Our trade customers want a battery-powered sensor unit that replaces the hand lever on existing toilet and urinal flush valves.
It should flush the valve by itself when the user leaves. We plan on 40,000 a year.

1. It mounts on the valve's handle port: male 1 7/16-20 UN thread, flat rim, 25.5 mm bore. The port may be on the left or right. A fitter has one ordinary spanner and does no drilling or wiring.
2. It pushes the valve's stem along the port's axis by at least 8 mm. A stem takes up to 30 N; we want at least 35 N under power. At rest the pushing end stands 29 to 37 mm inside the port's rim.
3. It can also be flushed by hand with no power, with at most 22 N, as accessibility rules ask.
4. It notices a person up to 0.6 m away and flushes once after they leave. The powered stroke is over within 2 seconds.
5. It runs on batteries sold in any shop, for two years at 2,500 flushes a month. They are changed in place, water on, with one hand tool.
6. It reaches at most 150 mm out from the port's rim, and is at most 85 mm high and 110 mm front to back. On the wall side the valve leaves 25 mm free behind the rim, from 20 mm off the port's axis. Mass with batteries is at most 1.5 kg.
7. It survives a 200 N sideways shove 95 mm out from the port's rim and 100 N on the hand control.
8. Washrooms are sprayed and wiped. Flush water wets the port, without steady pressure. Neither may reach the works, and the port must not drip.
9. It is a mid-priced product and should look at home on a chromed valve.
10. We cast zinc, turn brass and mould plastics. Moulds with side slides must be rare, and assembly is by hand. The works must come out for repair without cutting or unsoldering.

## Design

**What the valve and the washroom ask**

The motor works against the stem, a return spring (9 N at full stroke) and seal drag (about 2.6 N, an estimate). At 40 N on the stem that is 52 N over at least 8 mm. The 200 N shove, 95 mm out from the rim, acts 88 mm from the mounting neck: 18 N m.

**Pushing a stem from 6 V**

1. *A small motor and gears, not a solenoid.* A solenoid with a 25 mm core needs about 3,800 ampere-turns to start this load across a 9.4 mm gap. In a 15 x 50 mm winding that means about 70 W and 0.5 kg of copper. The chosen motor is a 2 W type.

2. *Four gear stages.* An eccentric of 4.8 mm throw needs 52 N x 4.8 mm = 250 N mm. Each stage has 12 and 48 teeth. Three stages (64:1) would ask 3.9 N mm of a motor rated at 2.5, before losses. Four (256:1) ask 1.0, or about 1.5 with losses. Three identical acetal gears and one roller gear share two axles.

3. *An eccentric that pushes and lets go.* A lead screw would have to reverse, and would block the hand control. Here a bronze roller on the eccentric swings a lever, whose own roller pushes the plunger. The motor always turns the same way. At home the roller stands 0.5 mm off the lever, so the motor starts unloaded. The plunger moves 9.4 mm; its stop is at 9.8 mm.

4. *A shoulder beside the roller.* The axles stand upright in service, and which end is up depends on the side of the valve. The gears therefore slide either way by their end play. A 1 mm shoulder on the roller gear keeps the bronze roller at least 0.55 mm from the last pinion.

**Flushing by hand with 22 N**

5. *The button works through the same lever.* A button in line with the plunger would need over 40 N. The push rod acts 37 mm from the pivot and the plunger 17 mm, a ratio of 2.18. At mid-stroke that gives (30 + 8 + 2.6) / 2.18 = 18.6 N, plus 1.5 N of button spring: 20 N before friction.

6. *18.5 mm of button travel.* The button then sinks level with the cover, and the plunger moves 8.25 mm. More leverage would need a taller button. I drew a compact one, which leaves a slight excess of hand force at the end of the stroke. The brief has no room for that, so it can't stay (see check 3).

7. *A rod guided at its far end.* The button is 55.5 mm wide and pressed anywhere. Its rim runs in a well, and the rod's ball end sits in a trough of the lever about 55 mm below, which resists cocking.

**Finding room for two years of battery**

8. *Four C cells.* Flushing takes 2,500 x 24 x 0.07 mAh = 4.2 Ah and sleep about 1 Ah, both from estimated currents. AA cells hold about 2.5 Ah. Four D cells add about 0.29 kg, which uses up the mass limit before the housing grows to hold them.

9. *Two rows of two, partly beside the port.* Four cells abreast are 105 mm wide. That is over the 85 mm limit on height and, with 3.5 mm a side for tray, play and wall, over the 110 mm front to back. Four in line are 200 mm long. Two rows fit if their ends drop into a lobe of the housing beside the nut. Without the lobe the unit would reach about 159 mm from the rim; with it, 128.5 mm.

10. *A tray drawn out at the outer end.* One M4 screw with a 2.5 mm socket holds it. Cells snap past hooks, and contact springs stay behind in the lobe.

**Holding on to the port**

11. *A captive nut and a brass flange.* The nut (41 mm across flats) draws the flange and a gasket onto the rim. The flange screws into the housing by M24 x 1, carries an O-ring squeezed 12%, and guides the 5.95 mm stainless plunger over 27 mm.

12. *A zinc housing with 1.8 mm walls.* I estimate that the neck's root takes a set at about 450 N. Plated ABS, with about a fifth of zinc's yield strength, would reach only some 90 N at this wall. It would need about 2.7 mm just to reach 200 N. Zinc also takes chrome and suits our foundry.

**Keeping spray out**

13. *The button's well may get wet.* A foam ring on its rim and a rubber wiper on the rod shut it off from the works. The cover has a moulded gasket squeezed 17%, the battery opening a foam ring squeezed 33% at its screw, and the three outside screws O-rings.

**Seeing the user**

14. *Two infrared emitters and a receiver behind one dark pane.* Their 3 mm lenses narrow the beams and gather the weak light that returns from 0.6 m. Each sits in its own well, which ends 0.4 mm from the pane, so that little of the emitters' light goes straight to the receiver.

**How it is made**

- Housing and cover: die-cast zinc, tapped, polished and chromed. They need draft, and the window's notch opens along the pull, so no slide is needed.
- Nut: hot-stamped brass, turned and chromed. Flange: turned from bar. Plunger: turned and ground, with 20 degree ends that lead into the O-ring.
- Gear frame, support plate and lever: glass-filled nylon. Only the lever needs a slide, for its cross holes.
- Gears: moulded acetal. Motor pinion: hobbed brass. Rollers: sintered bronze.
- Plunger head: acetal, moulded over the plunger. Lever pin: cold-headed stainless steel. Push rod: turned from stainless bar. Springs: coiled. Circuit board: FR4, varnished.
- Button, well, tray, cap, sensor holder and contact block: ABS, each moulded in one pull.
- Window: infrared-passing polycarbonate, slid in from the port side and bonded.
- Gasket and wiper: compression moulded. Flat seals: die cut.
- Bridge contact: stamped phosphor bronze, nickel plated.

**Bought parts**

Motor, sealed home switch, 3 x 32 mm dowels for axles, infrared emitters and receiver with 3 mm lenses, magnet, O-rings, M4 standoffs, screws and cells.

**Order of assembly**

1. Bond the window into the housing. Screw in the contact block with its springs and leads; fit the standoffs and slip two O-rings over one of them and the leads.
2. Pass the flange, with its seals, through the nut and screw it into the housing with thread locker. Drop in spring and plunger.
3. Load the gear frame from one side with axles, switch, lever, motor, gears and circuit board. Close it with the support plate and three screws.
4. Lower this mechanism in, drive two screws and plug in the battery leads.
5. Add gasket, well, button and cover; drive two screws into the standoffs.
6. Screw the bridge contact to the tray, weld on the cap, load the cells, slide the tray in and tighten its screw.

**Check against the brief**

1. *Port:* met for thread and bore, on either side, with one 1 5/8 inch spanner. No key stops the unit turning on the port; only the nut's clamp does. The tightening torque that holds it against an off-centre shove must still be worked out and given to the fitter.
2. *Stroke:* met under power, 9.4 mm for the 8 asked. By hand to be tested: 8.25 mm, with nothing to spare once play is taken up, so the new leverage (check 3) must also move the plunger further. *Push:* met on calculation, 40 N for the 35 asked, at about 60% of rated torque. *Resting end:* met as drawn, 36 mm inside the rim where 29 to 37 is allowed; the gasket's squeeze and the tolerances must still be added up to fit in the last 1 mm.
3. *Hand force:* missed at the worst place. Greased, it is about 21 N at mid-stroke, but 22.2 N if the stem resists fully to the end. If the lever runs dry it is 24 to 27 N. The push rod needs more leverage, worked out for 22 N with a dry lever and more than 8.25 mm at the plunger. The button and the lever's free end then travel further, so both must stand further out: 150 - 128.5 = 21.5 mm is free for that, but the lever's room behind the circuit board must still be checked.
4. *Sensing at 0.6 m, and one flush after the user leaves:* to be tested; the board's circuit and software are not worked out here. *Time:* 256 turns at 11,000 rpm take 1.4 s, about 1.6 s loaded; to be confirmed. That is at 6 V. At 4 V, from cells run down to 1 V each, the same turns take 2.1 s even unloaded. The loaded time at the lowest working voltage must be worked out, and the motor or gear ratio changed if it is over 2 s.
5. *Battery life:* to be tested, since it rests on estimated currents. *Change in place with one key:* met.
6. *Size:* met as drawn, 128.5 mm out (limit 150), 73.4 mm high (85), 95 mm front to back (110); the lobe reaches 20.5 mm behind the rim (25). *Mass:* met, 1.2 kg (1.5).
7. *200 N shove and 100 N press:* to be tested. The neck and the long standoffs are the places to watch.
8. *Sealing:* to be tested, against spray and against drips at the port. With one screw near its front, the tray cap lifts about 0.25 mm at the rear, leaving an estimated 25% squeeze there. The foam must be a soft grade.
9. *Cost:* not costed; parts, moulds and assembly must be priced at 40,000 a year before release. *Chrome look:* met, with housing, cover and nut chromed.
10. *Tooling:* met, one moulding with a slide. *Repair:* met; cover, button and mechanism lift out after their screws. The contact block stays behind, with its leads held to a standoff by two O-rings. These roll off the standoff's free end, and the block then comes out with its springs and leads after one screw. Cable ties would have to be cut, and releasable ones have larger heads; the rings have none. The support plate is located only by its screws and axles, so it needs care when refitted.

I haven't yet drawn the higher leverage into the model below. I won't release the unit until it is in and the button passes at 22 N.

design.py (build123d, millimetres) builds the pieces and their assembly, and ends with product, the parts list, where each made piece names the folder of its shop programs. Its other words: bodies: what moves as one, the first standing still; joins: how the copies of a body hold; joints: a tree, each at 0 in the pose drawn; after: joints that move first; holds_by: the pair that keeps a setting, or hand, or load; stops: copies that meet at the end of a range; couples: gears, screws, belts and cables; followers: pushed along until they touch; springs: their two ends; cables: drawn only; order: each copy with the way it comes from, and how far; show: about six seconds of the product at work; stands: false if it is held, hung or bolted down; mounted: what a wall, door or bench holds; comes_out: pulls right out; part_of: the larger machine; yearly: how many are made in a year; spec: the ratings, loads, sizes and flows of such a product. Part 1 of 2:

FILE: design.py
from functools import cache
from math import acos, asin, atan2, cos, degrees, radians, sin, tan

from build123d import *


# Housing and cover
WALL, DRAFT, COVER_DRAFT, EDGE_R = 1.8, 1, 1.5, 2.5
ROOT_R = 0.4  # at the roots of ribs and bosses
LOBE_Z, FACE_Z, RIM_Z, SEAM, TOP_Z = 15.5, 46, 126.5, 1, 146
HALF_W, FRONT_Y, CORNER_R = 36.7, -38, 10
BACK_Y, LOBE_Y = 57, 21  # depth
FRONT_CROWN, SIDE_CROWN, BACK_CROWN = 220, 350, 500
SCALLOP_R, SCALLOP_BLEND, STEP_R = 24.8, 10, 3
NECK_D, NECK_Z = 32, 43.3
WINDOW_W, WINDOW_Z, WINDOW_R = 22.2, 79, 3.5
WINDOW_BACK_Y, PANE_Y, WINDOW_END_Y, TONGUE_Z, BOND = -33.2, -34.2, -25, 83, 0.15
FLOOR_Z, COVER_Z, CEILING_Z = FACE_Z + WALL, RIM_Z + SEAM, TOP_Z - WALL
SKIRT_T, REBATE_H, GASKET_LIP, GASKET_SQUEEZE, BEAD_W = 0.7, 2, 0.8, 0.6, 0.9
PILOT_PLAY, PILOT_T, PILOT_Z = 0.2, 1.1, 123.5  # lips of the cover that enter the housing
BASE_Z, RIB_Z, FRONT_RIB_Y = 54, 57, -20.5  # seat of the mechanism
FEET, FOOT_Z, FOOT_W, FOOT_T = [(-16.5, -4), (30, -4)], 55, 8, 3  # where it is screwed down
WEB_T, WEB_Z, WEB_Y = 2.4, 53.4, [-7.5, -0.5]  # webs that tie the neck to the walls
RAIL_PLAY, RAIL_Z, RAIL_TOP, NOSE_RAIL_TOP = 0.5, 42, 95, 55  # rails for the tray: straight to above the springs, then ramped
SCREW_X, SCREW_Y, BOSS_Z, BOSS_TAP, BOSS_DRILL = 28.6, 9, 57.3, 7.2, 8.5  # M4
COVER_SCREWS, TRAY_SCREW = [(-SCREW_X, SCREW_Y), (SCREW_X, SCREW_Y)], (0, 24)  # the tray's screw stands inside its seal, between the cells
STANDOFF_AF, STANDOFF_L, STUD_L, STANDOFF_TAP, TIE_Z = 6, 80, 6, 10, [62, 98]
SCREW_L, TRAY_SCREW_L, CSK_D, CSK_H, SOCKET_AF, SOCKET_DEPTH = 10, 12, 8.96, 2.48, 2.5, 1.8  # ISO 10642 M4
RECESS_Z, RECESS_Y, RECESS_INSET, CAP_Z, SEAL_Y = 141, 2.5, 2.5, 143, 14  # seat of the tray cap
OPENING_Y, OPENING_LEAD = 21.5, 0.7  # clears the thinnest cell, rolled against its hooks
TRAY_TAP, TRAY_DRILL, TRAY_BOSS_Z = 8.1, 9.2, 129.8  # blind, so that no water passes the tray screw

# Collar nut, retention flange and plunger
NUT_FLATS, NUT_D, NUT_Z, NUT_L, NUT_R = 41.3, 46, 28, 15, 3  # for a 1 5/8 inch spanner
PORT_D, PORT_PITCH = 36.51, 1.27  # 1 7/16-20 UN handle port of the flush valve
LIP_T, LIP_D, RELIEF_D, RELIEF_W = 3, 28.3, 37, 2.5
COLLAR_D, COLLAR_T, JOURNAL_D, NOSE_D, NOSE_Z = 34.5, 2.5, 28, 12, 29
SPIGOT_D, SPIGOT_Z, PORT_GASKET_T, PORT_GASKET_BORE = 25, 34, 1.5, 24.5  # the spigot enters the port and carries its gasket
SHANK_D, SHANK_PITCH, SHANK_Z, UNDERCUT_D, UNDERCUT_W = 24, 1, 53, 22.5, 2  # M24 x 1
GUIDE_D, GUIDE_MOUTH, SLEEVE_D, SPANNER_X, SPANNER_D, SPANNER_DEPTH = 6, 6.8, 9.6, 9.2, 3, 3.5
GLAND_D, GLAND_W, GLAND_Z = 8.6, 2, 48  # squeezes a greased 6 x 1.5 O-ring by 12%
LIP_Z = NUT_Z + NUT_L - LIP_T
PLUNGER_D, PLUNGER_CHAMFER, PLUNGER_LEAD = 5.95, 0.4, 1.1  # its ends lead into the O-ring at 20 degrees
PLUNGER_L, KEY_D, KEY_W, KEY_Z = 72.5, 4.6, 2, 69.3
HEAD_Z, HEAD_H, HEAD_D, HEAD_T, HUB_D, PLUNGER_TRAVEL = 66, 9, 13, 2.5, 9.4, 9.8
HEAD_TOP, SLEEVE_Z = HEAD_Z + HEAD_H, HEAD_Z - PLUNGER_TRAVEL

# Gear train, greased; places are (y, z)
MODULE, PINION_TEETH, WHEEL_TEETH, SHIFT, BACKLASH = 0.6, 12, 48, 0.35, 0.1
PINION_W, WHEEL_W, ROLLER_GEAR_W, END_PLAY = 6.2, 2.4, 5, 0.15
AXLE_D, AXLE_L, AXLE_X, AXLE_HOLE, GEAR_BORE = 3, 32, -7.5, 3.05, 3.15
CENTRES = MODULE * (PINION_TEETH + WHEEL_TEETH) / 2 - 0.05  # the tooth force takes up the play of the bores
UPPER_ANGLE, MOTOR_ANGLE, HOME_ANGLE = 78, 68, 76
THROW, ECCENTRIC_D, ROLLER_D, ROLLER_BORE, ROLLER_L = 4.8, 15.9, 19, 16, 8  # the roller is a ring on an eccentric of its gear
THRUST_D, THRUST_H, THRUST_REACH = 18, 1, 13  # shoulder that keeps the roller off the end of the last pinion
GEAR_X, GEAR_L = 5, PINION_W + WHEEL_W
GEAR_STEP = (GEAR_L + END_PLAY) / 2
ROLLER_X = GEAR_X - THRUST_H - ROLLER_L - END_PLAY
MOTOR_D, MOTOR_FLATS, MOTOR_L, MOTOR_X, SHAFT_D, SHAFT_L = 20, 15, 25, 8.2, 2.05, 14  # the shaft over its knurl
PINION_L, PINION_BORE, PINION_X, HOOD_X, MOTOR_PLAY = 5, 2, 17.4, 4.6, 0.2


def polar(start, radius, angle):
    return (start[0] + radius * cos(radians(angle)), start[1] + radius * sin(radians(angle)))


LOWER_AXLE = (0, 91.2)
UPPER_AXLE = polar(LOWER_AXLE, CENTRES, UPPER_ANGLE)
MOTOR_AT = polar(UPPER_AXLE, CENTRES, MOTOR_ANGLE)
ROLLER_AT = polar(LOWER_AXLE, THROW, HOME_ANGLE)

# Gear frame and support plate
FRAME_X, FRAME_T, PLATE_X, PLATE_T = -9.5, 2.5, 22.8, 2
FRAME_FRONT, FRAME_STEP, FRAME_REAR, FRAME_TOP = -30.3, -7.6, 21.7, 137
TENON_Y, TENON_W = -3.3, 3.4
PILLARS, PILLAR_D, WIRE_HOLE = [(16, 62), (-13.6, 114.6), (-3.5, 130)], 6.4, (18.4, 111.5)
INNER_X = FRAME_X + FRAME_T
TENONS = [(FRAME_X + FRAME_T / 2, TENON_Y), (PLATE_X + PLATE_T / 2, TENON_Y)]

# Home switch: it closes after 0.8 of its 2.2 travel; the roller presses it 1.8, and lets it go 15 degrees before home
SWITCH_L, SWITCH_H, SWITCH_T, SWITCH_POST_D, SWITCH_POST_L, SWITCH_POSTS = 13.3, 6.5, 5.3, 2.6, 5, [(4.7, -4.15), (4.7, 4.15)]
SWITCH_PIN_D, SWITCH_OFFSET, SWITCH_FREE, SWITCH_TRAVEL, SWITCH_PRESS = 1.7, 3.3, 2.5, 2.2, 1.8
SWITCH_X, SWITCH_ANGLE = -3.5, 28
SWITCH_PIN = polar(LOWER_AXLE, THROW + ROLLER_D / 2 + SWITCH_FREE - SWITCH_PRESS, SWITCH_ANGLE)
SWITCH_AT = polar(SWITCH_PIN, SWITCH_OFFSET, SWITCH_ANGLE + 90)

# Button: it runs in a well that a foam ring and a wiper on the rod shut off from the inside
BUTTON_W, BUTTON_TOP, BUTTON_R = 55.5, 164.5, 4.5
BUTTON_D, BUTTON_Y, BUTTON_Z, BUTTON_RIM, BUTTON_T, BUTTON_TRAVEL = 18, -20, 139.7, 1.2, 2, 18.5
DECK_Z, DECK_T, DECK_REAR, POST_D, POST_Z, BUTTON_RIB_Z = 140.2, 2, 0.2, 7.6, 148, 158
WELL_GAP, WELL_SEAL_W, PAD_H, SPOUT_D, SPOUT_H, BRIM_T = 1.6, 3, 0.6, 6.8, 4, 1
DECK_TOP, WELL_Z = DECK_Z + DECK_T, BUTTON_Z - BUTTON_TRAVEL - PAD_H
SHOULDER_Z = WELL_Z - WALL  # the well stands on gear frame and support plate
ROD_D, ROD_L, ROD_KNURL, ROD_HOLE = 4, 80, 8, 3.95

# Lever, greased: the roller or the push rod swings it, and its own roller pushes the plunger on its axis
LEVER_ARM, LEVER_W, CHEEK_T, TRACK_H, BELLY, PIVOT_BORE = 17, 7.4, 1.8, 6.5, 0.8, 3.1
LEVER_ROLLER_D, LEVER_ROLLER_BORE, LEVER_ROLLER_L = 8, 3.1, 3.5
PIN_D, PIN_HEAD_D, PIN_HEAD_H, TAIL_D, SET_D, SET_H = 3, 4.6, 0.9, 2.4, 3.6, 0.6
MAGNET_D, MAGNET_H, MAGNET_AT = 6, 3, (-36.5, -7)
LEVER_ANGLE = degrees(atan2(BUTTON_TRAVEL / 2, LEVER_ARM - BUTTON_Y))
LEVER_END = degrees(asin(PLUNGER_TRAVEL / LEVER_ARM - sin(radians(LEVER_ANGLE))))
PIVOT = (LEVER_ARM, HEAD_TOP + LEVER_ROLLER_D / 2 - LEVER_ARM * sin(radians(LEVER_ANGLE)))
LEVER_ROLLER_AT, ROD_Z = polar(PIVOT, LEVER_ARM, 180 - LEVER_ANGLE), PIVOT[1] + BUTTON_TRAVEL / 2
AXLES = [LOWER_AXLE, UPPER_AXLE, PIVOT]

# Circuit board and sensor holder; places are (x, z)
BOARD_Y, BOARD_T, BOARD_Z, BOARD_TOP, TAB_Z, TAB_H = -26.5, 1.6, 49.5, 109, [66, 102], 10
SENSOR_Z, SENSOR_PITCH, HOLDER_W, HOLDER_H, SEAT_T = 53.5, 7.3, 8.6, 5.7, 1.1
SENSORS = [(0, SENSOR_Z + k * SENSOR_PITCH) for k in range(4)]  # two emitters, lamps, receiver
SENSOR_TILTS, LENS_D, LENS_H, LEAD_PITCH, LEAD_HOLE = {0: -4, 1: 4, 3: -7}, 3, 4.6, 2.54, 0.9  # T-1 packages, on sloping seats
HOLDER_PEGS, PEG_HOLE = [(3, SENSOR_Z + k * SENSOR_PITCH) for k in (0.5, 2.5)], 1.8
PEG_D, PEG_HEAD_D, PEG_HEAD_H = 1.65, 3, 0.8
SOCKETS, SOCKET_Z, SOCKET_PITCH, HALL_AT = {"battery": 1.5, "drive": 17}, 102.7, 2, (0, 84)  # JST PH, open at the top edge

# Battery tray for four IEC LR14 cells, 24.9 to 26.2 across
CELL_D, CELL_L, PIP_D, PIP_H, MINUS_D, MINUS_H = 26.2, 50, 7, 1.5, 13, 0.5
CELL_X, CELL_Y, CELL_Z = 14.2, 37.3, 34
TROUGH_R, TRAY_WALL, TRAY_END, TRAY_Z, TRAY_FRONT, TRAY_LEAD = 13.3, 1.2, 1.5, 31, 7.5, 1
HOOK_L, HOOK_Y, HOOK_END, HOOK_Z = 4.5, 8.3, 11.3, [CELL_Z + k * CELL_L for k in (0.2, 0.8, 1.2, 1.8)]
HOOK_GAP, FLAP_X, FLAP_W, RUNNER_W = 23.6, 9, 14, 5
SLIT_W, SLIT_Z = 1.3, [CELL_Z + 2, CELL_Z + CELL_L, CELL_Z + 2 * CELL_L - 2]  # slits free a springy flap round each cell
STEM_W, STEM_BACK, STEM_WEB, SEAL_T, BLOCK_W, BLOCK_KEY_X, LEAD_EYE = 44, 10, 2, 3, 12, 10, (-29, 26.2)
BRIDGE_T, BRIDGE_R, BRIDGE_H, BRIDGE_Y, BRIDGE_NOTCH = 0.5, 1.5, 7.2, -5.3, 2.4
BRIDGE_TAB, BRIDGE_REACH, BRIDGE_SCREW, BRIDGE_HOLE = 8, 4.5, 4.7, 2.4
DIMPLE_D, DIMPLE_H = 2, 1.2  # reaches a negative end that is recessed by the 0.9 which IEC 60086-2 allows
CELL_TOP, BLOCK_Z = CELL_Z + 2 * CELL_L, 27
BRIDGE_Z = CELL_TOP + DIMPLE_H

# Coil springs: wire, outside diameter, fitted length, free length, active coils
PLUNGER_SPRING = (0.7, 11.8, HEAD_TOP - HEAD_T - SHANK_Z, 45.5, 6)
BUTTON_SPRING = (0.6, 10.1, BUTTON_RIB_Z - WELL_Z - BRIM_T, 46, 17)
CONTACT_SPRING = (0.5, 5.5, CELL_Z - BLOCK_Z, 13.5, 6)

LOW, ON_END = (Align.CENTER, Align.MIN), (Align.CENTER, Align.CENTER, Align.MIN)
FLIP, SIDEWAYS, FACING = Rot(X=180), Plane.YZ.location, Plane.XZ.location


def level(z):
    return Plane.XY.offset(z)


def cones(places, d, z0, z1, draft=0.5):
    """Round bosses or core pins, d across at z0 and narrowing toward z1."""
    with BuildPart() as part:
        with BuildSketch(level(z0)), Locations(*places):
            Circle(d / 2)
        extrude(amount=z1 - z0, taper=draft)
    return part.part


def turned(points):
    """A body of revolution about z from its (radius, z) corners."""
    with BuildPart() as part:
        with BuildSketch(Plane.XZ):
            Polygon(*points, align=None)
        revolve(axis=Axis.Z)
    return part.part


def ring(outside, bore, length):
    with BuildPart() as part:
        Cylinder(outside / 2, length, align=ON_END)
        Hole(bore / 2)
    return part.part


def plan(inset=0):
    """The outline at the seam: four crowned sides with round corners."""
    with BuildSketch() as outline:
        with Locations((0, FRONT_Y + FRONT_CROWN)):
            Circle(FRONT_CROWN - inset)
        for centre, crown in ((0, BACK_Y - BACK_CROWN), BACK_CROWN), ((HALF_W - SIDE_CROWN, 0), SIDE_CROWN), ((SIDE_CROWN - HALF_W, 0), SIDE_CROWN):
            with Locations(Location(centre, -45)):
                Circle(crown - inset, mode=Mode.INTERSECT)
        fillet(outline.vertices(), CORNER_R - inset)
    return outline.sketch


def cap_plan(inset=0, front=RECESS_Y):
    with BuildSketch() as outline:
        add(plan(RECESS_INSET + inset))
        split(bisect_by=Plane.XZ.offset(-front - inset), keep=Keep.BOTTOM)
        fillet(outline.vertices().group_by(Axis.Y)[0], 5 - inset)
    return outline.sketch


def button_plan(grow=0):
    with BuildSketch() as outline, Locations((0, BUTTON_Y)):
        RectangleRounded(BUTTON_W + 2 * grow, BUTTON_D + 2 * grow, BUTTON_R + grow)
    return outline.sketch


@cache
def hull(inset):
    """The housing as a solid: the tapered body, stepped back and scalloped round the nut."""
    with BuildPart() as step:
        with BuildSketch(level(LOBE_Z)) as outline:
            with Locations((0, LOBE_Y + inset)):
                Rectangle(120, 80, align=(Align.CENTER, Align.MAX))
            Circle(SCALLOP_R + inset)
            fillet([v for v in outline.vertices() if abs(v.X) < SCALLOP_R], SCALLOP_BLEND - inset)
        extrude(amount=FACE_Z + inset - LOBE_Z, taper=DRAFT)
        fillet(step.edges().group_by(Axis.Z)[-1], STEP_R + inset)
    with BuildPart() as body:
        with BuildSketch(level(RIM_Z)):
            add(plan(inset))
        extrude(amount=LOBE_Z + inset - RIM_Z, taper=DRAFT)
        add(step.part, mode=Mode.SUBTRACT)
        sides = [f for f in body.faces() if f.bounding_box().size.Z > RIM_Z - FACE_Z - EDGE_R]
        rims = [e for f in sides for e in f.edges() if e.bounding_box().max.Z < FACE_Z + EDGE_R]
        fillet({*rims, *body.faces().sort_by(Axis.Z)[0].edges()}, EDGE_R - inset)
    return body.part


def window_room(gap, top, depth, draft):
    """The window's outline, smaller by gap, from depth to the front."""
    with BuildPart() as room:
        with BuildSketch(Plane.XZ.offset(-depth)) as outline:
            with Locations((0, FACE_Z - 1)):
                Trapezoid(WINDOW_W - 2 * gap, top - gap - FACE_Z + 1, 90 - DRAFT, align=LOW)
            fillet(outline.vertices().group_by(Axis.Y)[-1], WINDOW_R - gap)
        extrude(amount=depth - FRONT_Y, taper=draft)
    return room.part


def window_plan(gap):
    with BuildSketch() as outline, Locations((0, WINDOW_END_Y - gap)):
        RectangleRounded(WINDOW_W + 0.2 - 2 * gap, 20, WINDOW_R - gap, align=(Align.CENTER, Align.MAX))
    return outline.sketch


def rib(outline, top, draft=2):
    """Ribs or bosses with rounded crests, from their outline up to top."""
    with BuildPart() as part:
        extrude(outline, top - outline.vertices()[0].Z, taper=draft)
        fillet(part.edges().group_by(Axis.Z)[-1], ROOT_R)
    return part.part


@cache
def rail(at, angle, sections):
    """A rail for the tray that runs from 'at' into the wall; each section is (z, crest, root, width)."""
    with BuildPart() as part:
        for z, crest, root, width in sections:
            with BuildSketch(level(z)), Locations(Location(at, angle)), Locations(((crest + root) / 2, 0)):
                SlotOverall(root - crest, width)
        loft(ruled=True)
    return part.part


@cache
def housing_room():
    """The inside of the housing, with its ribs, bosses and cored holes."""
    root, lobe, reach = FLOOR_Z - 1, LOBE_Z + 1, TROUGH_R + TRAY_WALL + RAIL_PLAY
    with BuildSketch(level(root)) as seat, Locations((0, FRONT_RIB_Y)):  # locates the mechanism
        Rectangle(2 * HALF_W, 2.3)
    with BuildSketch(level(root)) as cross_webs, Locations(*[(0, y) for y in WEB_Y]):
        Rectangle(2 * HALF_W, WEB_T)
    with BuildSketch(level(root)) as long_web:
        SlotCenterPoint((0, (LOBE_Y + FRONT_RIB_Y) / 2), (0, LOBE_Y), WEB_T)
        split(bisect_by=Plane.XZ.offset(-FRONT_RIB_Y), keep=Keep.BOTTOM)
    with BuildSketch(level(root)) as bosses, Locations(*[(x * 1.1, y) for x, y in COVER_SCREWS]):  # tied to the side walls
        SlotCenterToCenter(0.2 * SCREW_X, 8.2)
    with BuildSketch(level(root)) as feet, Locations(*[(x + 1.5, y) for x, y in FEET]):  # tied to the neck and to a wall
        SlotCenterToCenter(3, 7.4)
    with BuildSketch(level(lobe)) as keys, Locations((-BLOCK_KEY_X, CELL_Y), (BLOCK_KEY_X, CELL_Y)):  # keep the contact block from turning
        SlotOverall(BLOCK_W - 3.3, 2, rotation=90)
    ramp = (lobe, -0.45, 10, 3.2), (RAIL_Z, 0, 10, 2.4), (RAIL_TOP, 4.5, 10, 1.2)
    rails = [rail(polar((side * CELL_X, CELL_Y), reach, angle), angle, ramp) for side, angle in ((1, 0), (1, 90), (-1, 90), (-1, 180))]
    rails += [rail((0, CELL_Y - TRAY_FRONT - RAIL_PLAY), -90, ((lobe, -0.45, 12, 4), (RAIL_Z, 0, 11.5, 3.2), (NOSE_RAIL_TOP, 6.8, 11, 2.8)))]
    standing = [rib(seat.sketch, RIB_Z), rib(bosses.sketch, BOSS_Z), rib(keys.sketch, LOBE_Z + 5), rib(cross_webs.sketch, WEB_Z), rib(long_web.sketch, WEB_Z),
                cones([(0, 0)], NECK_D - 1, root, BASE_Z, 2), cones([(0, CELL_Y)], 7, lobe, BLOCK_Z - WALL, 2)]
    with BuildPart() as room:
        add(hull(WALL))
        for feature in standing:
            add(feature, mode=Mode.SUBTRACT)
            fillet(room.edges(Select.NEW), ROOT_R)
        for feature in rib(feet.sketch, FOOT_Z), *rails:
            add(feature, mode=Mode.SUBTRACT)
        fillet(room.edges(Select.NEW), ROOT_R)
        add([cones([(0, CELL_Y)], 2.6, BLOCK_Z - WALL, BLOCK_Z - 10, 1), cones(FEET, 2.6, FOOT_Z, FLOOR_Z, 1)])
        for x, t in (FRAME_X, GEAR_X - FRAME_X), (PLATE_X, PLATE_T):  # slots for gear frame and lever, and for the plate
            with Locations((x + t / 2, FRONT_RIB_Y, BASE_Z)):
                Box(t + 0.3, 6, RIB_Z - BASE_Z, align=ON_END)
    return room.part


def housing_casting():
    with BuildPart() as casting:
        add(hull(0))
        add(cones([(0, 0)], NECK_D, FACE_Z + 1, NECK_Z, 3))
        fillet(casting.edges(Select.NEW), ROOT_R)
        add(window_room(0, WINDOW_Z, 0, 0) & extrude(window_plan(0), RIM_Z, mode=Mode.PRIVATE), mode=Mode.SUBTRACT)
        add(housing_room(), mode=Mode.SUBTRACT)
    return casting.part


def make_housing():
    with BuildPart() as housing:
        add(housing_casting())
        Cylinder(SHANK_D / 2, BASE_Z, align=ON_END, mode=Mode.SUBTRACT)
        with Locations(*[(x, y, BOSS_Z) for x, y in COVER_SCREWS]):
            add(tapped(BOSS_TAP, BOSS_DRILL), mode=Mode.SUBTRACT)
    return housing.part


@cache
def pilots():
    """Lips inside the four sides of the cover: they locate it in the housing and are the inner wall of the gasket's groove."""
    with BuildPart() as lips:
        with BuildSketch(level(PILOT_Z)):
            add(plan(WALL + PILOT_PLAY))
        extrude(amount=CEILING_Z + 0.5 - PILOT_Z, taper=-1.5)
        with BuildSketch(level(PILOT_Z)):
            add(plan(WALL + PILOT_PLAY + PILOT_T))
        extrude(amount=TOP_Z - PILOT_Z, taper=1, mode=Mode.SUBTRACT)
        with BuildSketch(level(TOP_Z)):
            Rectangle(20, 130)
            with Locations((0, 16)):
                Rectangle(90, 52)
        extrude(amount=PILOT_Z - TOP_Z, taper=1, mode=Mode.INTERSECT)
    return lips.part

def cover_room():
    with BuildPart() as room:
        with BuildSketch(level(COVER_Z)):
            add(plan(WALL))
        extrude(amount=CEILING_Z - COVER_Z, taper=COVER_DRAFT)
        fillet(room.edges().group_by(Axis.Z)[-1], EDGE_R - WALL)
        with BuildSketch(level(TOP_Z)), Locations((0, RECESS_Y - WALL)):  # back of the recess
            Rectangle(90, 60, align=LOW)
        extrude(amount=RECESS_Z - WALL - TOP_Z, taper=3, mode=Mode.SUBTRACT)
        fillet(room.edges(Select.NEW), ROOT_R)
        with BuildSketch(level(RECESS_Z)), Locations(*[(x * 1.1, y) for x, y in COVER_SCREWS]):  # bosses that stand on the standoffs
            SlotCenterToCenter(0.2 * SCREW_X, 9)
        extrude(amount=BOSS_Z + STANDOFF_L - RECESS_Z, taper=2, mode=Mode.SUBTRACT)
        fillet(room.edges(Select.NEW), ROOT_R)
        with BuildSketch(level(COVER_Z)):  # rebate for the gasket
            add(plan(SKIRT_T))
        extrude(amount=REBATE_H, taper=COVER_DRAFT)
    return room.part


def countersink(top):
    """For an M4 head that presses a 4 x 1 O-ring into the throat."""
    return turned([(0, top), (4.55, top), (3.05, top - 1.5), (3.05, top - 2.9), (2.25, top - 2.9), (2.25, top - 5), (0, top - 5)])


def tapped(thread, drill):
    """A blind M4 hole, down from z = 0."""
    return turned([(0, 0), (2, 0), (2, -thread), (1.65, -thread), (1.65, -drill), (0, -drill - 1)])


def tray_opening():
    """Its front edge is bevelled both ways, and leads the cells past."""
    reach = TROUGH_R + TRAY_WALL + 0.4
    with BuildPart() as opening:
        with BuildSketch(level(RECESS_Z)) as outline:
            with Locations((0, OPENING_Y - OPENING_LEAD)):
                Rectangle(2 * (CELL_X + reach), CELL_Y + reach - OPENING_Y + OPENING_LEAD, align=LOW)
            fillet(outline.vertices().group_by(Axis.Y)[-1], reach)
            fillet(outline.vertices().group_by(Axis.Y)[0], 4)
        extrude(amount=-WALL)
        with BuildSketch(Plane.YZ), Locations((OPENING_Y, RECESS_Z - WALL / 2)):
            Polygon((0, 0), (-2 * OPENING_LEAD, WALL), (-2 * OPENING_LEAD, -WALL), align=None)
        extrude(amount=HALF_W, both=True, mode=Mode.SUBTRACT)
    return opening.part


def tray_boss():
    with BuildPart() as boss:
        with Locations(TRAY_SCREW):
            add(turned([(0, RECESS_Z), (4.3 - OPENING_LEAD, RECESS_Z), (4.3, RECESS_Z - WALL / 2), (4, TRAY_BOSS_Z + OPENING_LEAD),
                        (4 - OPENING_LEAD, TRAY_BOSS_Z), (0, TRAY_BOSS_Z)]))
        with BuildSketch(level(RECESS_Z)), Locations((0, OPENING_Y - 1)):  # web to the front edge of the opening
            RectangleRounded(7, 5, 1)
        extrude(amount=-WALL - 2, taper=2)
    return boss.part


def cover_casting():
    with BuildPart() as cover:
        with BuildSketch(level(COVER_Z)):
            add(plan())
        extrude(amount=TOP_Z - COVER_Z, taper=COVER_DRAFT)
        fillet(cover.edges().group_by(Axis.Z)[-1], EDGE_R)
        add(cover_room(), mode=Mode.SUBTRACT)
        add(pilots())
        with BuildSketch(level(CEILING_Z)):  # the button's rim stops under this opening
            add(button_plan(0.5))
        extrude(amount=WALL, taper=-2, mode=Mode.SUBTRACT)
        for z, inset in (TOP_Z, 0), (RECESS_Z, 0.2):  # recess for the tray cap
            with BuildSketch(level(z)):
                add(cap_plan(inset))
        loft(ruled=True, mode=Mode.SUBTRACT)
        fillet(cover.edges().filter_by_position(Axis.Z, RECESS_Z - 0.01, RECESS_Z + 0.01).filter_by(Plane.XY), ROOT_R)
        add(tray_opening(), mode=Mode.SUBTRACT)
        add(tray_boss())
        with Locations(*COVER_SCREWS):
            add(countersink(RECESS_Z), mode=Mode.SUBTRACT)
    return cover.part


def make_cover():
    with BuildPart() as cover:
        add(cover_casting())
        with Locations((*TRAY_SCREW, RECESS_Z)):
            add(tapped(TRAY_TAP, TRAY_DRILL), mode=Mode.SUBTRACT)
    return cover.part


def make_cover_gasket():
    """A lip that fills the seam, and a bead that stands on the housing's rim, z = 0, and is squeezed in the cover's groove."""
    bead = -GASKET_SQUEEZE / 2, SEAM + REBATE_H + GASKET_SQUEEZE / 2
    with BuildPart() as gasket:
        for outside, (z0, z1) in (0.2, (0, GASKET_LIP)), (WALL - BEAD_W, bead):
            with BuildSketch(level(z0)):
                add(plan(outside))
                add(plan(WALL), mode=Mode.SUBTRACT)
            extrude(amount=z1 - z0)
    return gasket.part


def make_window():
    with BuildPart() as window:
        add(hull(0) & window_room(BOND, WINDOW_Z, WINDOW_BACK_Y, 0.7))
        add(hull(WALL + BOND) & window_room(BOND, TONGUE_Z, WINDOW_BACK_Y, 0.7))  # tongue, bonded behind the wall
        back = Plane.XZ.offset(-WINDOW_BACK_Y)
        with BuildSketch(back), Locations((0, FLOOR_Z + 0.7)):  # channel that the sensor holder slides down, close behind the pane
            RectangleRounded(HOLDER_W + 1.6, TONGUE_Z - FLOOR_Z + 3, 2, align=LOW)
        extrude(amount=WINDOW_BACK_Y - PANE_Y, taper=5, mode=Mode.SUBTRACT)
        with BuildSketch(back), Locations((0, FACE_Z)):  # leg that wraps under the housing
            Rectangle(WINDOW_W - 4 * BOND, WALL, align=LOW)
        leg = extrude(amount=WINDOW_BACK_Y - WINDOW_END_Y, taper=0.6, mode=Mode.PRIVATE)
        add(leg & extrude(window_plan(BOND), RIM_Z, mode=Mode.PRIVATE))
    return window.part


def nut_flats():
    with BuildPart() as flats:
        with BuildSketch(level(NUT_L + 1)):
            RegularPolygon(NUT_FLATS / 2 + 0.05, 6, major_radius=False)
        extrude(amount=-NUT_L - 2, taper=1.05)  # forging draft
    return flats.part


def make_collar_nut():
    with BuildPart() as nut:
        Cylinder(NUT_D / 2, NUT_L, align=ON_END)
        fillet(nut.edges().filter_by(GeomType.CIRCLE), NUT_R)
        add(nut_flats(), mode=Mode.INTERSECT)
        lip, port = NUT_L - LIP_T, PORT_D / 2
        add(turned([(0, 0), (port + 0.3, 0), (port, 0.3), (port, lip - RELIEF_W), (RELIEF_D / 2, lip - RELIEF_W), (RELIEF_D / 2, lip),
                    (LIP_D / 2, lip), (LIP_D / 2, NUT_L), (0, NUT_L)]), mode=Mode.SUBTRACT)
    return nut.part


def make_retention_flange():
    face, guide, gland = LIP_Z - COLLAR_T, GUIDE_D / 2, GLAND_D / 2
    with BuildPart() as flange:
        add(turned([(guide, NOSE_Z), (NOSE_D / 2, NOSE_Z), (NOSE_D / 2, SPIGOT_Z), (SPIGOT_D / 2, SPIGOT_Z), (SPIGOT_D / 2, face),
                    (COLLAR_D / 2, face), (COLLAR_D / 2, LIP_Z), (JOURNAL_D / 2, LIP_Z), (JOURNAL_D / 2, NECK_Z),
                    (UNDERCUT_D / 2, NECK_Z), (UNDERCUT_D / 2, NECK_Z + UNDERCUT_W), (SHANK_D / 2, NECK_Z + UNDERCUT_W),
                    (SHANK_D / 2, SHANK_Z - 0.8), (SHANK_D / 2 - 0.8, SHANK_Z), (SLEEVE_D / 2, SHANK_Z), (SLEEVE_D / 2, SLEEVE_Z),
                    (GUIDE_MOUTH / 2, SLEEVE_Z), (guide, SLEEVE_Z - GUIDE_MOUTH / 2 + guide)]))
        with Locations((0, 0, GLAND_Z)):
            Cylinder(gland, GLAND_W, mode=Mode.SUBTRACT)
        with Locations((-SPANNER_X, 0, SPIGOT_Z), (SPANNER_X, 0, SPIGOT_Z)):  # for a pin spanner
            add(turned([(0, 0), (SPANNER_D / 2, 0), (SPANNER_D / 2, SPANNER_DEPTH), (0, SPANNER_DEPTH + 0.3 * SPANNER_D)]), mode=Mode.SUBTRACT)
    return flange.part


def make_port_gasket():
    """Seals the flange on the rim of the valve's handle port."""
    return ring(COLLAR_D, PORT_GASKET_BORE, PORT_GASKET_T)


def make_plunger():
    with BuildPart() as plunger:
        r, end = PLUNGER_D / 2, PLUNGER_D / 2 - PLUNGER_CHAMFER
        add(turned([(0, 0), (end, 0), (r, PLUNGER_LEAD), (r, PLUNGER_L - PLUNGER_LEAD), (end, PLUNGER_L), (0, PLUNGER_L)]))
        with BuildSketch(level(KEY_Z)):  # groove that keys the head
            Circle(PLUNGER_D)
            Circle(KEY_D / 2, mode=Mode.SUBTRACT)
        extrude(amount=KEY_W / 2, both=True, mode=Mode.SUBTRACT)
    return plunger.part


def head_moulding():
    with BuildPart() as head:
        add([cones([(0, 0)], HEAD_D, HEAD_H, HEAD_H - HEAD_T, 1), cones([(0, 0)], HUB_D, HEAD_H - HEAD_T, 0, 1)])
    return head.part


def make_plunger_head():
    return head_moulding() - Pos(Z=-HEAD_Z) * make_plunger()


@cache
def teeth(count, shift):
    """Outline of an involute spur gear, 20 degrees, with a tooth on +x."""
    pitch_r, pressure = MODULE * count / 2, radians(20)
    base, root, tip = pitch_r * cos(pressure), pitch_r + MODULE * (shift - 1.25), pitch_r + MODULE * (shift + 1)
    half = 90 / count + degrees((MODULE * shift * tan(pressure) - BACKLASH / 4) / pitch_r + tan(pressure) - pressure)
    foot = root + MODULE / 4
    start = max(base, foot)

    def flank(r, side, turn=0):
        roll = acos(min(base / r, 1))
        return polar((0, 0), r, turn + side * (half - degrees(tan(roll) - roll)))

    with BuildLine() as tooth:
        for side in -1, 1:
            ThreePointArc(*[flank(r, side) for r in (start, (2 * start + tip) / 3, tip)])
            if foot < start:
                Line(flank(foot, side), flank(start, side))
        RadiusArc(flank(tip, -1), flank(tip, 1), -tip)
        ThreePointArc(flank(foot, 1), polar((0, 0), root, 180 / count), flank(foot, -1, 360 / count))
    with BuildSketch() as outline:
        make_face([Rot(Z=360 * k / count) * edge for k in range(count) for edge in tooth.edges()])
    return outline.sketch


def make_pinion():
    with BuildPart() as pinion:
        with BuildSketch():
            add(teeth(PINION_TEETH, SHIFT))
            Circle(PINION_BORE / 2, mode=Mode.SUBTRACT)
        extrude(amount=PINION_L)
    return pinion.part


def make_reduction_gear():
    with BuildPart() as gear:
        extrude(teeth(WHEEL_TEETH, -SHIFT), WHEEL_W, dir=(0, 0, 1))
        add(cones([(0, 0)], 23.6, WHEEL_W, 1.5, 3), mode=Mode.SUBTRACT)
        extrude(teeth(PINION_TEETH, SHIFT), GEAR_L, dir=(0, 0, 1))
        Cylinder(GEAR_BORE / 2, GEAR_L, align=ON_END, mode=Mode.SUBTRACT)
    return gear.part


def make_roller_gear():
    end = ROLLER_X - GEAR_X - END_PLAY
    with BuildPart() as gear:
        extrude(teeth(WHEEL_TEETH, -SHIFT), ROLLER_GEAR_W, dir=(0, 0, 1))
        add(cones([(0, 0)], 23.6, ROLLER_GEAR_W, 2.2, 3), mode=Mode.SUBTRACT)
        add(cones([(0, 0)], 6.2, 0, GEAR_STEP - END_PLAY))
        add(cones([(THROW, 0)], ECCENTRIC_D, 0, end))
        add(cones([(THROW, 0)], THRUST_D, 0, -THRUST_H, 2) & cones([(0, 0)], 2 * THRUST_REACH, 0, -THRUST_H, 2))  # cut back where it passes the pinion
        with BuildPart(mode=Mode.SUBTRACT):  # hollow but for its rim, the hub and one spoke
            add(cones([(THROW, 0)], ECCENTRIC_D - 4, end, 0, 1))
            add(cones([(0, 0)], 7, 0, end, 1), mode=Mode.SUBTRACT)
            with BuildSketch():
                Rectangle(2 * ECCENTRIC_D, 1.8)
            extrude(amount=end, taper=1, mode=Mode.SUBTRACT)
        Hole(GEAR_BORE / 2)
    return gear.part


def make_roller():
    return ring(ROLLER_D, ROLLER_BORE, ROLLER_L)


def make_lever_roller():
    return ring(LEVER_ROLLER_D, LEVER_ROLLER_BORE, LEVER_ROLLER_L)


def pin_shank(length):
    """Head, shank and stepped tail; the step bears on the far cheek of the lever."""
    step = LEVER_W - CHEEK_T
    return turned([(0, -PIN_HEAD_H), (PIN_HEAD_D / 2, -PIN_HEAD_H), (PIN_HEAD_D / 2, 0), (PIN_D / 2, 0), (PIN_D / 2, step),
                   (TAIL_D / 2, step), (TAIL_D / 2, length), (0, length)])


def make_pin():
    return pin_shank(LEVER_W) + cones([(0, 0)], SET_D, LEVER_W, LEVER_W + SET_H, 0)  # riveted over


def motor_plan(grow=0, half=Align.CENTER):
    """The motor's section; MIN keeps its upper half and MAX its lower."""
    with BuildSketch() as outline:
        Circle(MOTOR_D / 2 + grow)
        Rectangle(MOTOR_FLATS + 2 * grow, 2 * MOTOR_D, align=(Align.CENTER, half), mode=Mode.INTERSECT)
    return outline.sketch


def frame_plan():
    """Outline of gear frame and support plate: toes astride the front rib, a tenon for the face frame, slots for the board."""
    with BuildSketch() as outline:
        Polygon((FRAME_FRONT, BASE_Z), (FRAME_REAR, BASE_Z), (FRAME_REAR, FRAME_TOP), (FRAME_STEP, FRAME_TOP), (FRAME_STEP, SHOULDER_Z), (FRAME_FRONT, SHOULDER_Z), align=None)
        fillet(outline.vertices(), 2)
        with Locations((FRONT_RIB_Y - 2.4, BASE_Z), (FRONT_RIB_Y + 2.4, BASE_Z)):
            RectangleRounded(2.6, 6, 0.8)
        with Locations((TENON_Y, FRAME_TOP)):
            RectangleRounded(TENON_W, 2 * (DECK_TOP - FRAME_TOP), 0.8)
        with Locations(*[(BOARD_Y - BOARD_T / 2, z) for z in TAB_Z]):
            Rectangle(BOARD_T + 0.3, TAB_H + 0.2, mode=Mode.SUBTRACT)
    return outline.sketch


def motor_pocket():
    """Room for the motor; it widens toward its mouth."""
    with BuildPart() as pocket:
        with BuildSketch(level(MOTOR_X)), Locations(MOTOR_AT):
            add(motor_plan(0.27))
        extrude(amount=-MOTOR_L, taper=0.5)
    return pocket.part


def pillar_cores():
    return cones(PILLARS, 3.6, FRAME_X, PLATE_X - 10.5)


def foot(root, screw):
    """A forked lug that reaches from a wall at x = root to under its screw."""
    x, y = screw
    reach = 3.3 if x > root else -3.3
    with BuildPart() as lug:
        with BuildSketch(level(root)), Locations((y, FOOT_Z + FOOT_T / 2)):
            Rectangle(FOOT_W, FOOT_T + 0.08)
        extrude(amount=x + reach - root, taper=0.5)
        with BuildSketch(Plane.XZ), Locations((y, x + reach)):
            SlotCenterToCenter(2 * abs(reach), 3.2, rotation=90)
        extrude(amount=-TOP_Z, mode=Mode.SUBTRACT)
    return lug.part


def make_gear_frame():
    thrust = ROLLER_X - 2 * END_PLAY
    lever_stop = polar(polar(PIVOT, 28.5, 180 + LEVER_END), BELLY + 1.5, 270 + LEVER_END)
    with BuildPart() as frame:
        with BuildSketch(level(FRAME_X)):
            add(frame_plan())
            with Locations(WIRE_HOLE):
                Circle(1.6, mode=Mode.SUBTRACT)
        extrude(amount=FRAME_T)
        add(foot(FRAME_X, FEET[0]))
        for end, half in (HOOD_X - 0.4, Align.MAX), (MOTOR_X - MOTOR_L - 1.6, Align.CENTER):  # cradle and cup for the motor
            with BuildSketch(level(FRAME_X)), Locations(MOTOR_AT):
                add(motor_plan(1.9, half))
            extrude(amount=end - FRAME_X, taper=0.6)
        add(motor_pocket(), mode=Mode.SUBTRACT)
        with BuildSketch(level(MOTOR_X - MOTOR_L)), Locations(MOTOR_AT):
            SlotOverall(17, 6.4, rotation=90)
        extrude(amount=-2, mode=Mode.SUBTRACT)
        for places, d, end in ((PILLARS, PILLAR_D, PLATE_X), ([LOWER_AXLE], 6.2, thrust), ([UPPER_AXLE], 6, GEAR_X - END_PLAY), ([PIVOT], 7, -LEVER_W / 2 - END_PLAY),
                               ([(0, HEAD_TOP + 2)], 4.05, 1.3 - HEAD_D / 2), ([lever_stop], 3.1, CHEEK_T - LEVER_W / 2)):  # the last two stop plunger and lever
            add(cones(places, d, INNER_X - 1, end))
            fillet(frame.edges(Select.NEW), ROOT_R)
        with BuildSketch(level(INNER_X)), Locations(LOWER_AXLE):  # ridge that keeps the roller on its eccentric
            Circle(7.5)
            Circle(6, mode=Mode.SUBTRACT)
        extrude(amount=thrust - INNER_X)
        add(cones(PILLARS, 2.55, PLATE_X, PLATE_X - 9), mode=Mode.SUBTRACT)
        add(pillar_cores(), mode=Mode.SUBTRACT)
        add(cones(AXLES, AXLE_HOLE, AXLE_X, GEAR_X, 0), mode=Mode.SUBTRACT)
        add(cones([UPPER_AXLE], AXLE_D + 0.3, GEAR_X, AXLE_X + 7.5, 1), mode=Mode.SUBTRACT)
        with Locations(Location(SWITCH_AT, SWITCH_ANGLE)):
            add(cones(SWITCH_POSTS, 5, INNER_X, SWITCH_X))
            add(cones(SWITCH_POSTS, SWITCH_POST_D + 0.1, FRAME_X, SWITCH_X, 0), mode=Mode.SUBTRACT)
    return frame.part


def make_support_plate():
    outside = PLATE_X + PLATE_T
    with BuildPart() as plate:
        with BuildSketch(level(PLATE_X)):
            add(frame_plan())
            with Locations((SCREW_Y, BASE_Z)):  # clears a screw boss of the housing
                RectangleRounded(10, 8, 2, mode=Mode.SUBTRACT)
        extrude(amount=PLATE_T)
        add(foot(outside, FEET[1]))
        with BuildSketch(level(PLATE_X)), Locations(MOTOR_AT):  # hood that holds the motor in, and against the tooth force
            add(motor_plan(1.5, Align.MIN))
            add(motor_plan(-1), mode=Mode.SUBTRACT)
        extrude(amount=HOOD_X - PLATE_X, taper=0.6)
        with BuildSketch(level(HOOD_X)), Locations(MOTOR_AT):
            add(motor_plan(0.05))
        extrude(amount=MOTOR_X + MOTOR_PLAY - HOOD_X, mode=Mode.SUBTRACT)
        for axle, layer in (LOWER_AXLE, 1), (UPPER_AXLE, 2):
            add(cones([axle], 5.8, PLATE_X, GEAR_X + layer * GEAR_STEP + GEAR_L + END_PLAY))
        add(cones([PIVOT], 7, PLATE_X, LEVER_W / 2 + END_PLAY))
        add(cones(AXLES, 6, outside, AXLE_X + AXLE_L + 1.5))
        add(cones(AXLES, AXLE_HOLE, AXLE_X + AXLE_L + 0.3, 0, 0), mode=Mode.SUBTRACT)
        add(cones([PIVOT], AXLE_D + 0.4, 0, PLATE_X - 5), mode=Mode.SUBTRACT)
        with Locations(Location(SWITCH_AT, SWITCH_ANGLE)):  # keeps the switch in its holes
            add(cones([(5.2, -4.7)], 4.2, PLATE_X, SWITCH_X + SWITCH_T + END_PLAY))
        with Locations(*PILLARS):
            Cylinder(1.6, 60, mode=Mode.SUBTRACT)
    return plate.part

def make_button():
    ceiling = BUTTON_TOP - BUTTON_T
    with BuildPart() as button:
        with BuildSketch(level(CEILING_Z)):
            add(button_plan())
        extrude(amount=BUTTON_TOP - CEILING_Z, taper=0.6)
        fillet(button.edges().group_by(Axis.Z)[-1], EDGE_R)
        with BuildSketch(level(BUTTON_Z)):  # the rim guides it in the well
            add(button_plan(BUTTON_RIM))
        extrude(amount=CEILING_Z - BUTTON_Z, taper=0.6)
        with BuildSketch(level(BUTTON_Z)):
            add(button_plan(-BUTTON_T))
        extrude(amount=ceiling - BUTTON_Z, taper=0.6, mode=Mode.SUBTRACT)
        fillet(button.edges(Select.LAST).group_by(Axis.Z)[-1], EDGE_R - BUTTON_T)
        with BuildSketch(level(ceiling)), Locations((0, BUTTON_Y)):  # ribs that seat the spring
            Rectangle(BUTTON_W - BUTTON_T, 1.2)
            Rectangle(1.2, BUTTON_D - BUTTON_T)
        extrude(amount=BUTTON_RIB_Z - ceiling, taper=0.6)
        add(cones([(0, BUTTON_Y)], POST_D, ceiling, POST_Z))
        seat = ROD_Z - ROD_D / 2 + ROD_L
        add(cones([(0, BUTTON_Y)], ROD_D + 0.25, POST_Z, seat - ROD_KNURL, 1), mode=Mode.SUBTRACT)
        add(cones([(0, BUTTON_Y)], ROD_HOLE, POST_Z, seat, 0), mode=Mode.SUBTRACT)
    return button.part


def button_well():
    with BuildPart() as well:
        with BuildSketch(level(DECK_TOP)):
            add(button_plan(WELL_GAP))
        extrude(amount=WELL_Z - DECK_TOP, taper=0.55)
        fillet(well.edges().group_by(Axis.Z)[0], ROOT_R)
    return well.part


def make_face_frame():
    with BuildPart() as frame:
        with BuildSketch(level(DECK_Z)):
            add(button_plan(WELL_GAP + WELL_SEAL_W))
            with Locations(*[(x, DECK_REAR) for x, _ in TENONS]):
                RectangleRounded(7, 12, 1.5, align=(Align.CENTER, Align.MAX))
            for at, t in zip(TENONS, (FRAME_T, PLATE_T)):
                with Locations(at):
                    Rectangle(t + 0.3, TENON_W + 0.3, mode=Mode.SUBTRACT)
        extrude(amount=DECK_T)
        with BuildSketch(level(DECK_Z)):
            add(button_plan(WELL_GAP + 1.5))
        extrude(amount=SHOULDER_Z - DECK_Z, taper=0.55)
        fillet(frame.edges().group_by(Axis.Z)[0], 2)
        add(button_well(), mode=Mode.SUBTRACT)
        add(cones([(0, BUTTON_Y)], SPOUT_D, WELL_Z - 1, WELL_Z + SPOUT_H))  # carries the wiper
        fillet(frame.edges(Select.NEW), ROOT_R)
        with BuildSketch(level(WELL_Z)), Locations(*[(0, BUTTON_Y + side * BUTTON_D / 2) for side in (-1, 1)]):  # stop the button at its middle
            Rectangle(8, 4)
        extrude(amount=PAD_H)
        add(cones([(0, BUTTON_Y)], ROD_D + 0.6, WELL_Z + SPOUT_H, SHOULDER_Z), mode=Mode.SUBTRACT)
    return frame.part


def make_well_seal():
    with BuildPart() as seal:
        with BuildSketch():
            add(button_plan(WELL_GAP + WELL_SEAL_W))
            add(button_plan(WELL_GAP), mode=Mode.SUBTRACT)
        extrude(amount=SEAL_T)
    return seal.part


def make_rod_wiper():
    """A hat whose brim lies under the button spring, and whose greased lip lies lightly on the rod."""
    bore, lip, neck = SPOUT_D / 2 - 0.15, ROD_D / 2 - 0.1, SPOUT_H + 0.5
    return turned([(bore + 0.5, 0), (5.5, 0), (5.5, BRIM_T), (bore + 1, BRIM_T), (bore + 1, neck + 0.3), (lip + 0.8, neck + 2.5),
                   (lip, neck + 2.5), (lip, neck + 2), (bore, neck), (bore, 0.5)])


def make_push_rod():
    """Straight, with a ball end about z = 0 that only bears on the lever, so that the button lifts out with it."""
    with BuildPart() as rod:
        Cylinder(ROD_D / 2, ROD_L - ROD_D / 2, align=ON_END)
        chamfer(rod.edges().sort_by(Axis.Z)[-1], 0.4)
        Sphere(ROD_D / 2)
    return rod.part


def lever_pocket():
    """Hollow between the cheeks, open below."""
    with BuildPart() as pocket:
        with BuildSketch():
            Polygon((-3.3, -5), (-3.5, 2), (-6.8, TRACK_H - 2.1), (-26.4, TRACK_H - 2.1), (-30.4, 2.1), (-30.6, -5), align=None)
        extrude(amount=LEVER_W, both=True)
        add(slab(90, CHEEK_T - LEVER_W / 2 - 0.05, LEVER_W / 2 - CHEEK_T + 0.05, -5, TRACK_H), mode=Mode.INTERSECT)
    return pocket.part


def lever_trough():
    """Guides the end of the push rod sideways, which keeps the wide button from cocking."""
    return Pos(MAGNET_AT[0] - 2.2) * slab(10, -ROD_D / 2 - 0.2, ROD_D / 2 + 0.2, TRACK_H, -ROD_D / 2)


def lever_holes():
    roller = [(-LEVER_ARM, 0)]
    return [cones([(0, 0)], PIVOT_BORE, -LEVER_W, LEVER_W / 2, 0), cones(roller, PIN_D + 0.05, -LEVER_W, 0, 0) + cones(roller, TAIL_D + 0.05, 0, LEVER_W / 2, 0)]


def make_lever():
    """It turns about z, and reaches toward -x."""
    nose, under = MAGNET_AT
    with BuildPart() as lever:
        with BuildSketch():
            Circle(3.5)
            with Locations((-LEVER_ARM, 0)):
                Circle(3.3)
            Polygon((0, -BELLY), (-1.5, 3.1), (-6, TRACK_H), (-27, TRACK_H), (nose + 3, 2.5), (nose + 3, -BELLY), align=None)
        extrude(amount=LEVER_W, both=True)
        add(slab(90, -LEVER_W / 2, LEVER_W / 2, 0, TRACK_H) + slab(90, -LEVER_W / 2, LEVER_W / 2, 0, under), mode=Mode.INTERSECT)
        for end in 2.5, under:  # nose
            with BuildSketch(Plane.XZ), Locations((nose, 0)):
                RectangleRounded(MAGNET_D + 2.6, MAGNET_D + 2.6, 1.5)
            extrude(amount=-end, taper=0.6)
        add([lever_pocket(), lever_trough(), *lever_holes()], mode=Mode.SUBTRACT)
        with BuildSketch(Plane.XZ.offset(-under)), Locations((nose, 0)):
            Circle(MAGNET_D / 2 + 0.05)
        extrude(amount=-MAGNET_H, mode=Mode.SUBTRACT)
    return lever.part


def board_plan():
    left, right = INNER_X + 0.1, PLATE_X - 0.1
    with BuildSketch() as outline:
        with Locations(((left + right) / 2, BOARD_Z)):
            Rectangle(right - left, BOARD_TOP - BOARD_Z, align=LOW)
        with Locations(*[((FRAME_X + PLATE_X + PLATE_T) / 2, z) for z in TAB_Z]):
            Rectangle(PLATE_X + PLATE_T - FRAME_X, TAB_H - 0.6)
        fillet(outline.vertices(), 0.5)
    return outline.sketch


def make_circuit_board():
    with BuildPart() as board:
        with BuildSketch():
            add(board_plan())
            with Locations(*HOLDER_PEGS):
                Circle(PEG_HOLE / 2, mode=Mode.SUBTRACT)
            with Locations(*[SENSORS[k] for k in SENSOR_TILTS]), GridLocations(LEAD_PITCH, 0, 2, 1):
                Circle(LEAD_HOLE / 2, mode=Mode.SUBTRACT)
        extrude(amount=BOARD_T)
    return board.part


def aimed(k):
    """The seat of an emitter or the receiver in the holder."""
    return Pos(*SENSORS[k], -BOARD_T / 2) * Rot(X=-SENSOR_TILTS[k]) * Pos(Z=BOARD_T / 2 + SEAT_T)


def holder_block():
    with BuildPart() as holder:
        with BuildSketch(), Locations((0, SENSOR_Z + 1.5 * SENSOR_PITCH)):
            RectangleRounded(HOLDER_W, 3 * SENSOR_PITCH + HOLDER_W, 3)
        extrude(amount=HOLDER_H, taper=1)
        add(cones(SENSORS[2:3], 4.5, 0, HOLDER_H, -3), mode=Mode.SUBTRACT)
        for k in SENSOR_TILTS:
            with Locations(aimed(k)):
                Cone(2.1, 2.95, 6, align=ON_END, mode=Mode.SUBTRACT)
            with BuildSketch(), Locations(SENSORS[k]):  # for the leads
                SlotCenterToCenter(LEAD_PITCH, 1.3)
            extrude(amount=2 * SEAT_T, mode=Mode.SUBTRACT)
    return holder.part


def make_sensor_holder():
    with BuildPart() as holder:
        add(holder_block())
        add(cones(HOLDER_PEGS, PEG_D, 0, -BOARD_T, 0))
        add(cones(HOLDER_PEGS, PEG_HEAD_D, -BOARD_T, -BOARD_T - PEG_HEAD_H, 0))  # heat staked behind the board
    return holder.part


def slab(width, z0, z1, y0, y1):
    """A block that narrows from y0 toward y1."""
    with BuildPart() as part:
        with BuildSketch(Plane.XZ.offset(-y0)), Locations((0, z0)):
            Rectangle(width, z1 - z0, align=LOW)
        extrude(amount=y0 - y1, taper=0.6)
    return part.part


def tray_windows():
    """Openings in the back of the tray: behind the hooks, and under the screw boss."""
    with BuildPart() as windows:
        with Locations(*[(side * (CELL_X + FLAP_X), 0, z) for side in (-1, 1) for z in HOOK_Z]):
            add(slab(FLAP_W + 0.3, -HOOK_L / 2 - 0.2, HOOK_L / 2 + 0.2, TROUGH_R + TRAY_WALL, 0))
        with Locations(FACING):
            add(cones([(0, BRIDGE_Z + BRIDGE_SCREW)], 2.8, -STEM_BACK, -3.7))
    return windows.part


def tray_slits(start):
    """Slits from the back of each trough round to its edge: the part between y = start and the axes of the cells."""
    with BuildPart() as slits:
        with BuildSketch(Plane.XZ), Locations(*[(side * (CELL_X + FLAP_X), z) for side in (-1, 1) for z in SLIT_Z]):
            Rectangle(FLAP_W, SLIT_W)
        extrude(amount=-start, taper=-0.6)
    return slits.part
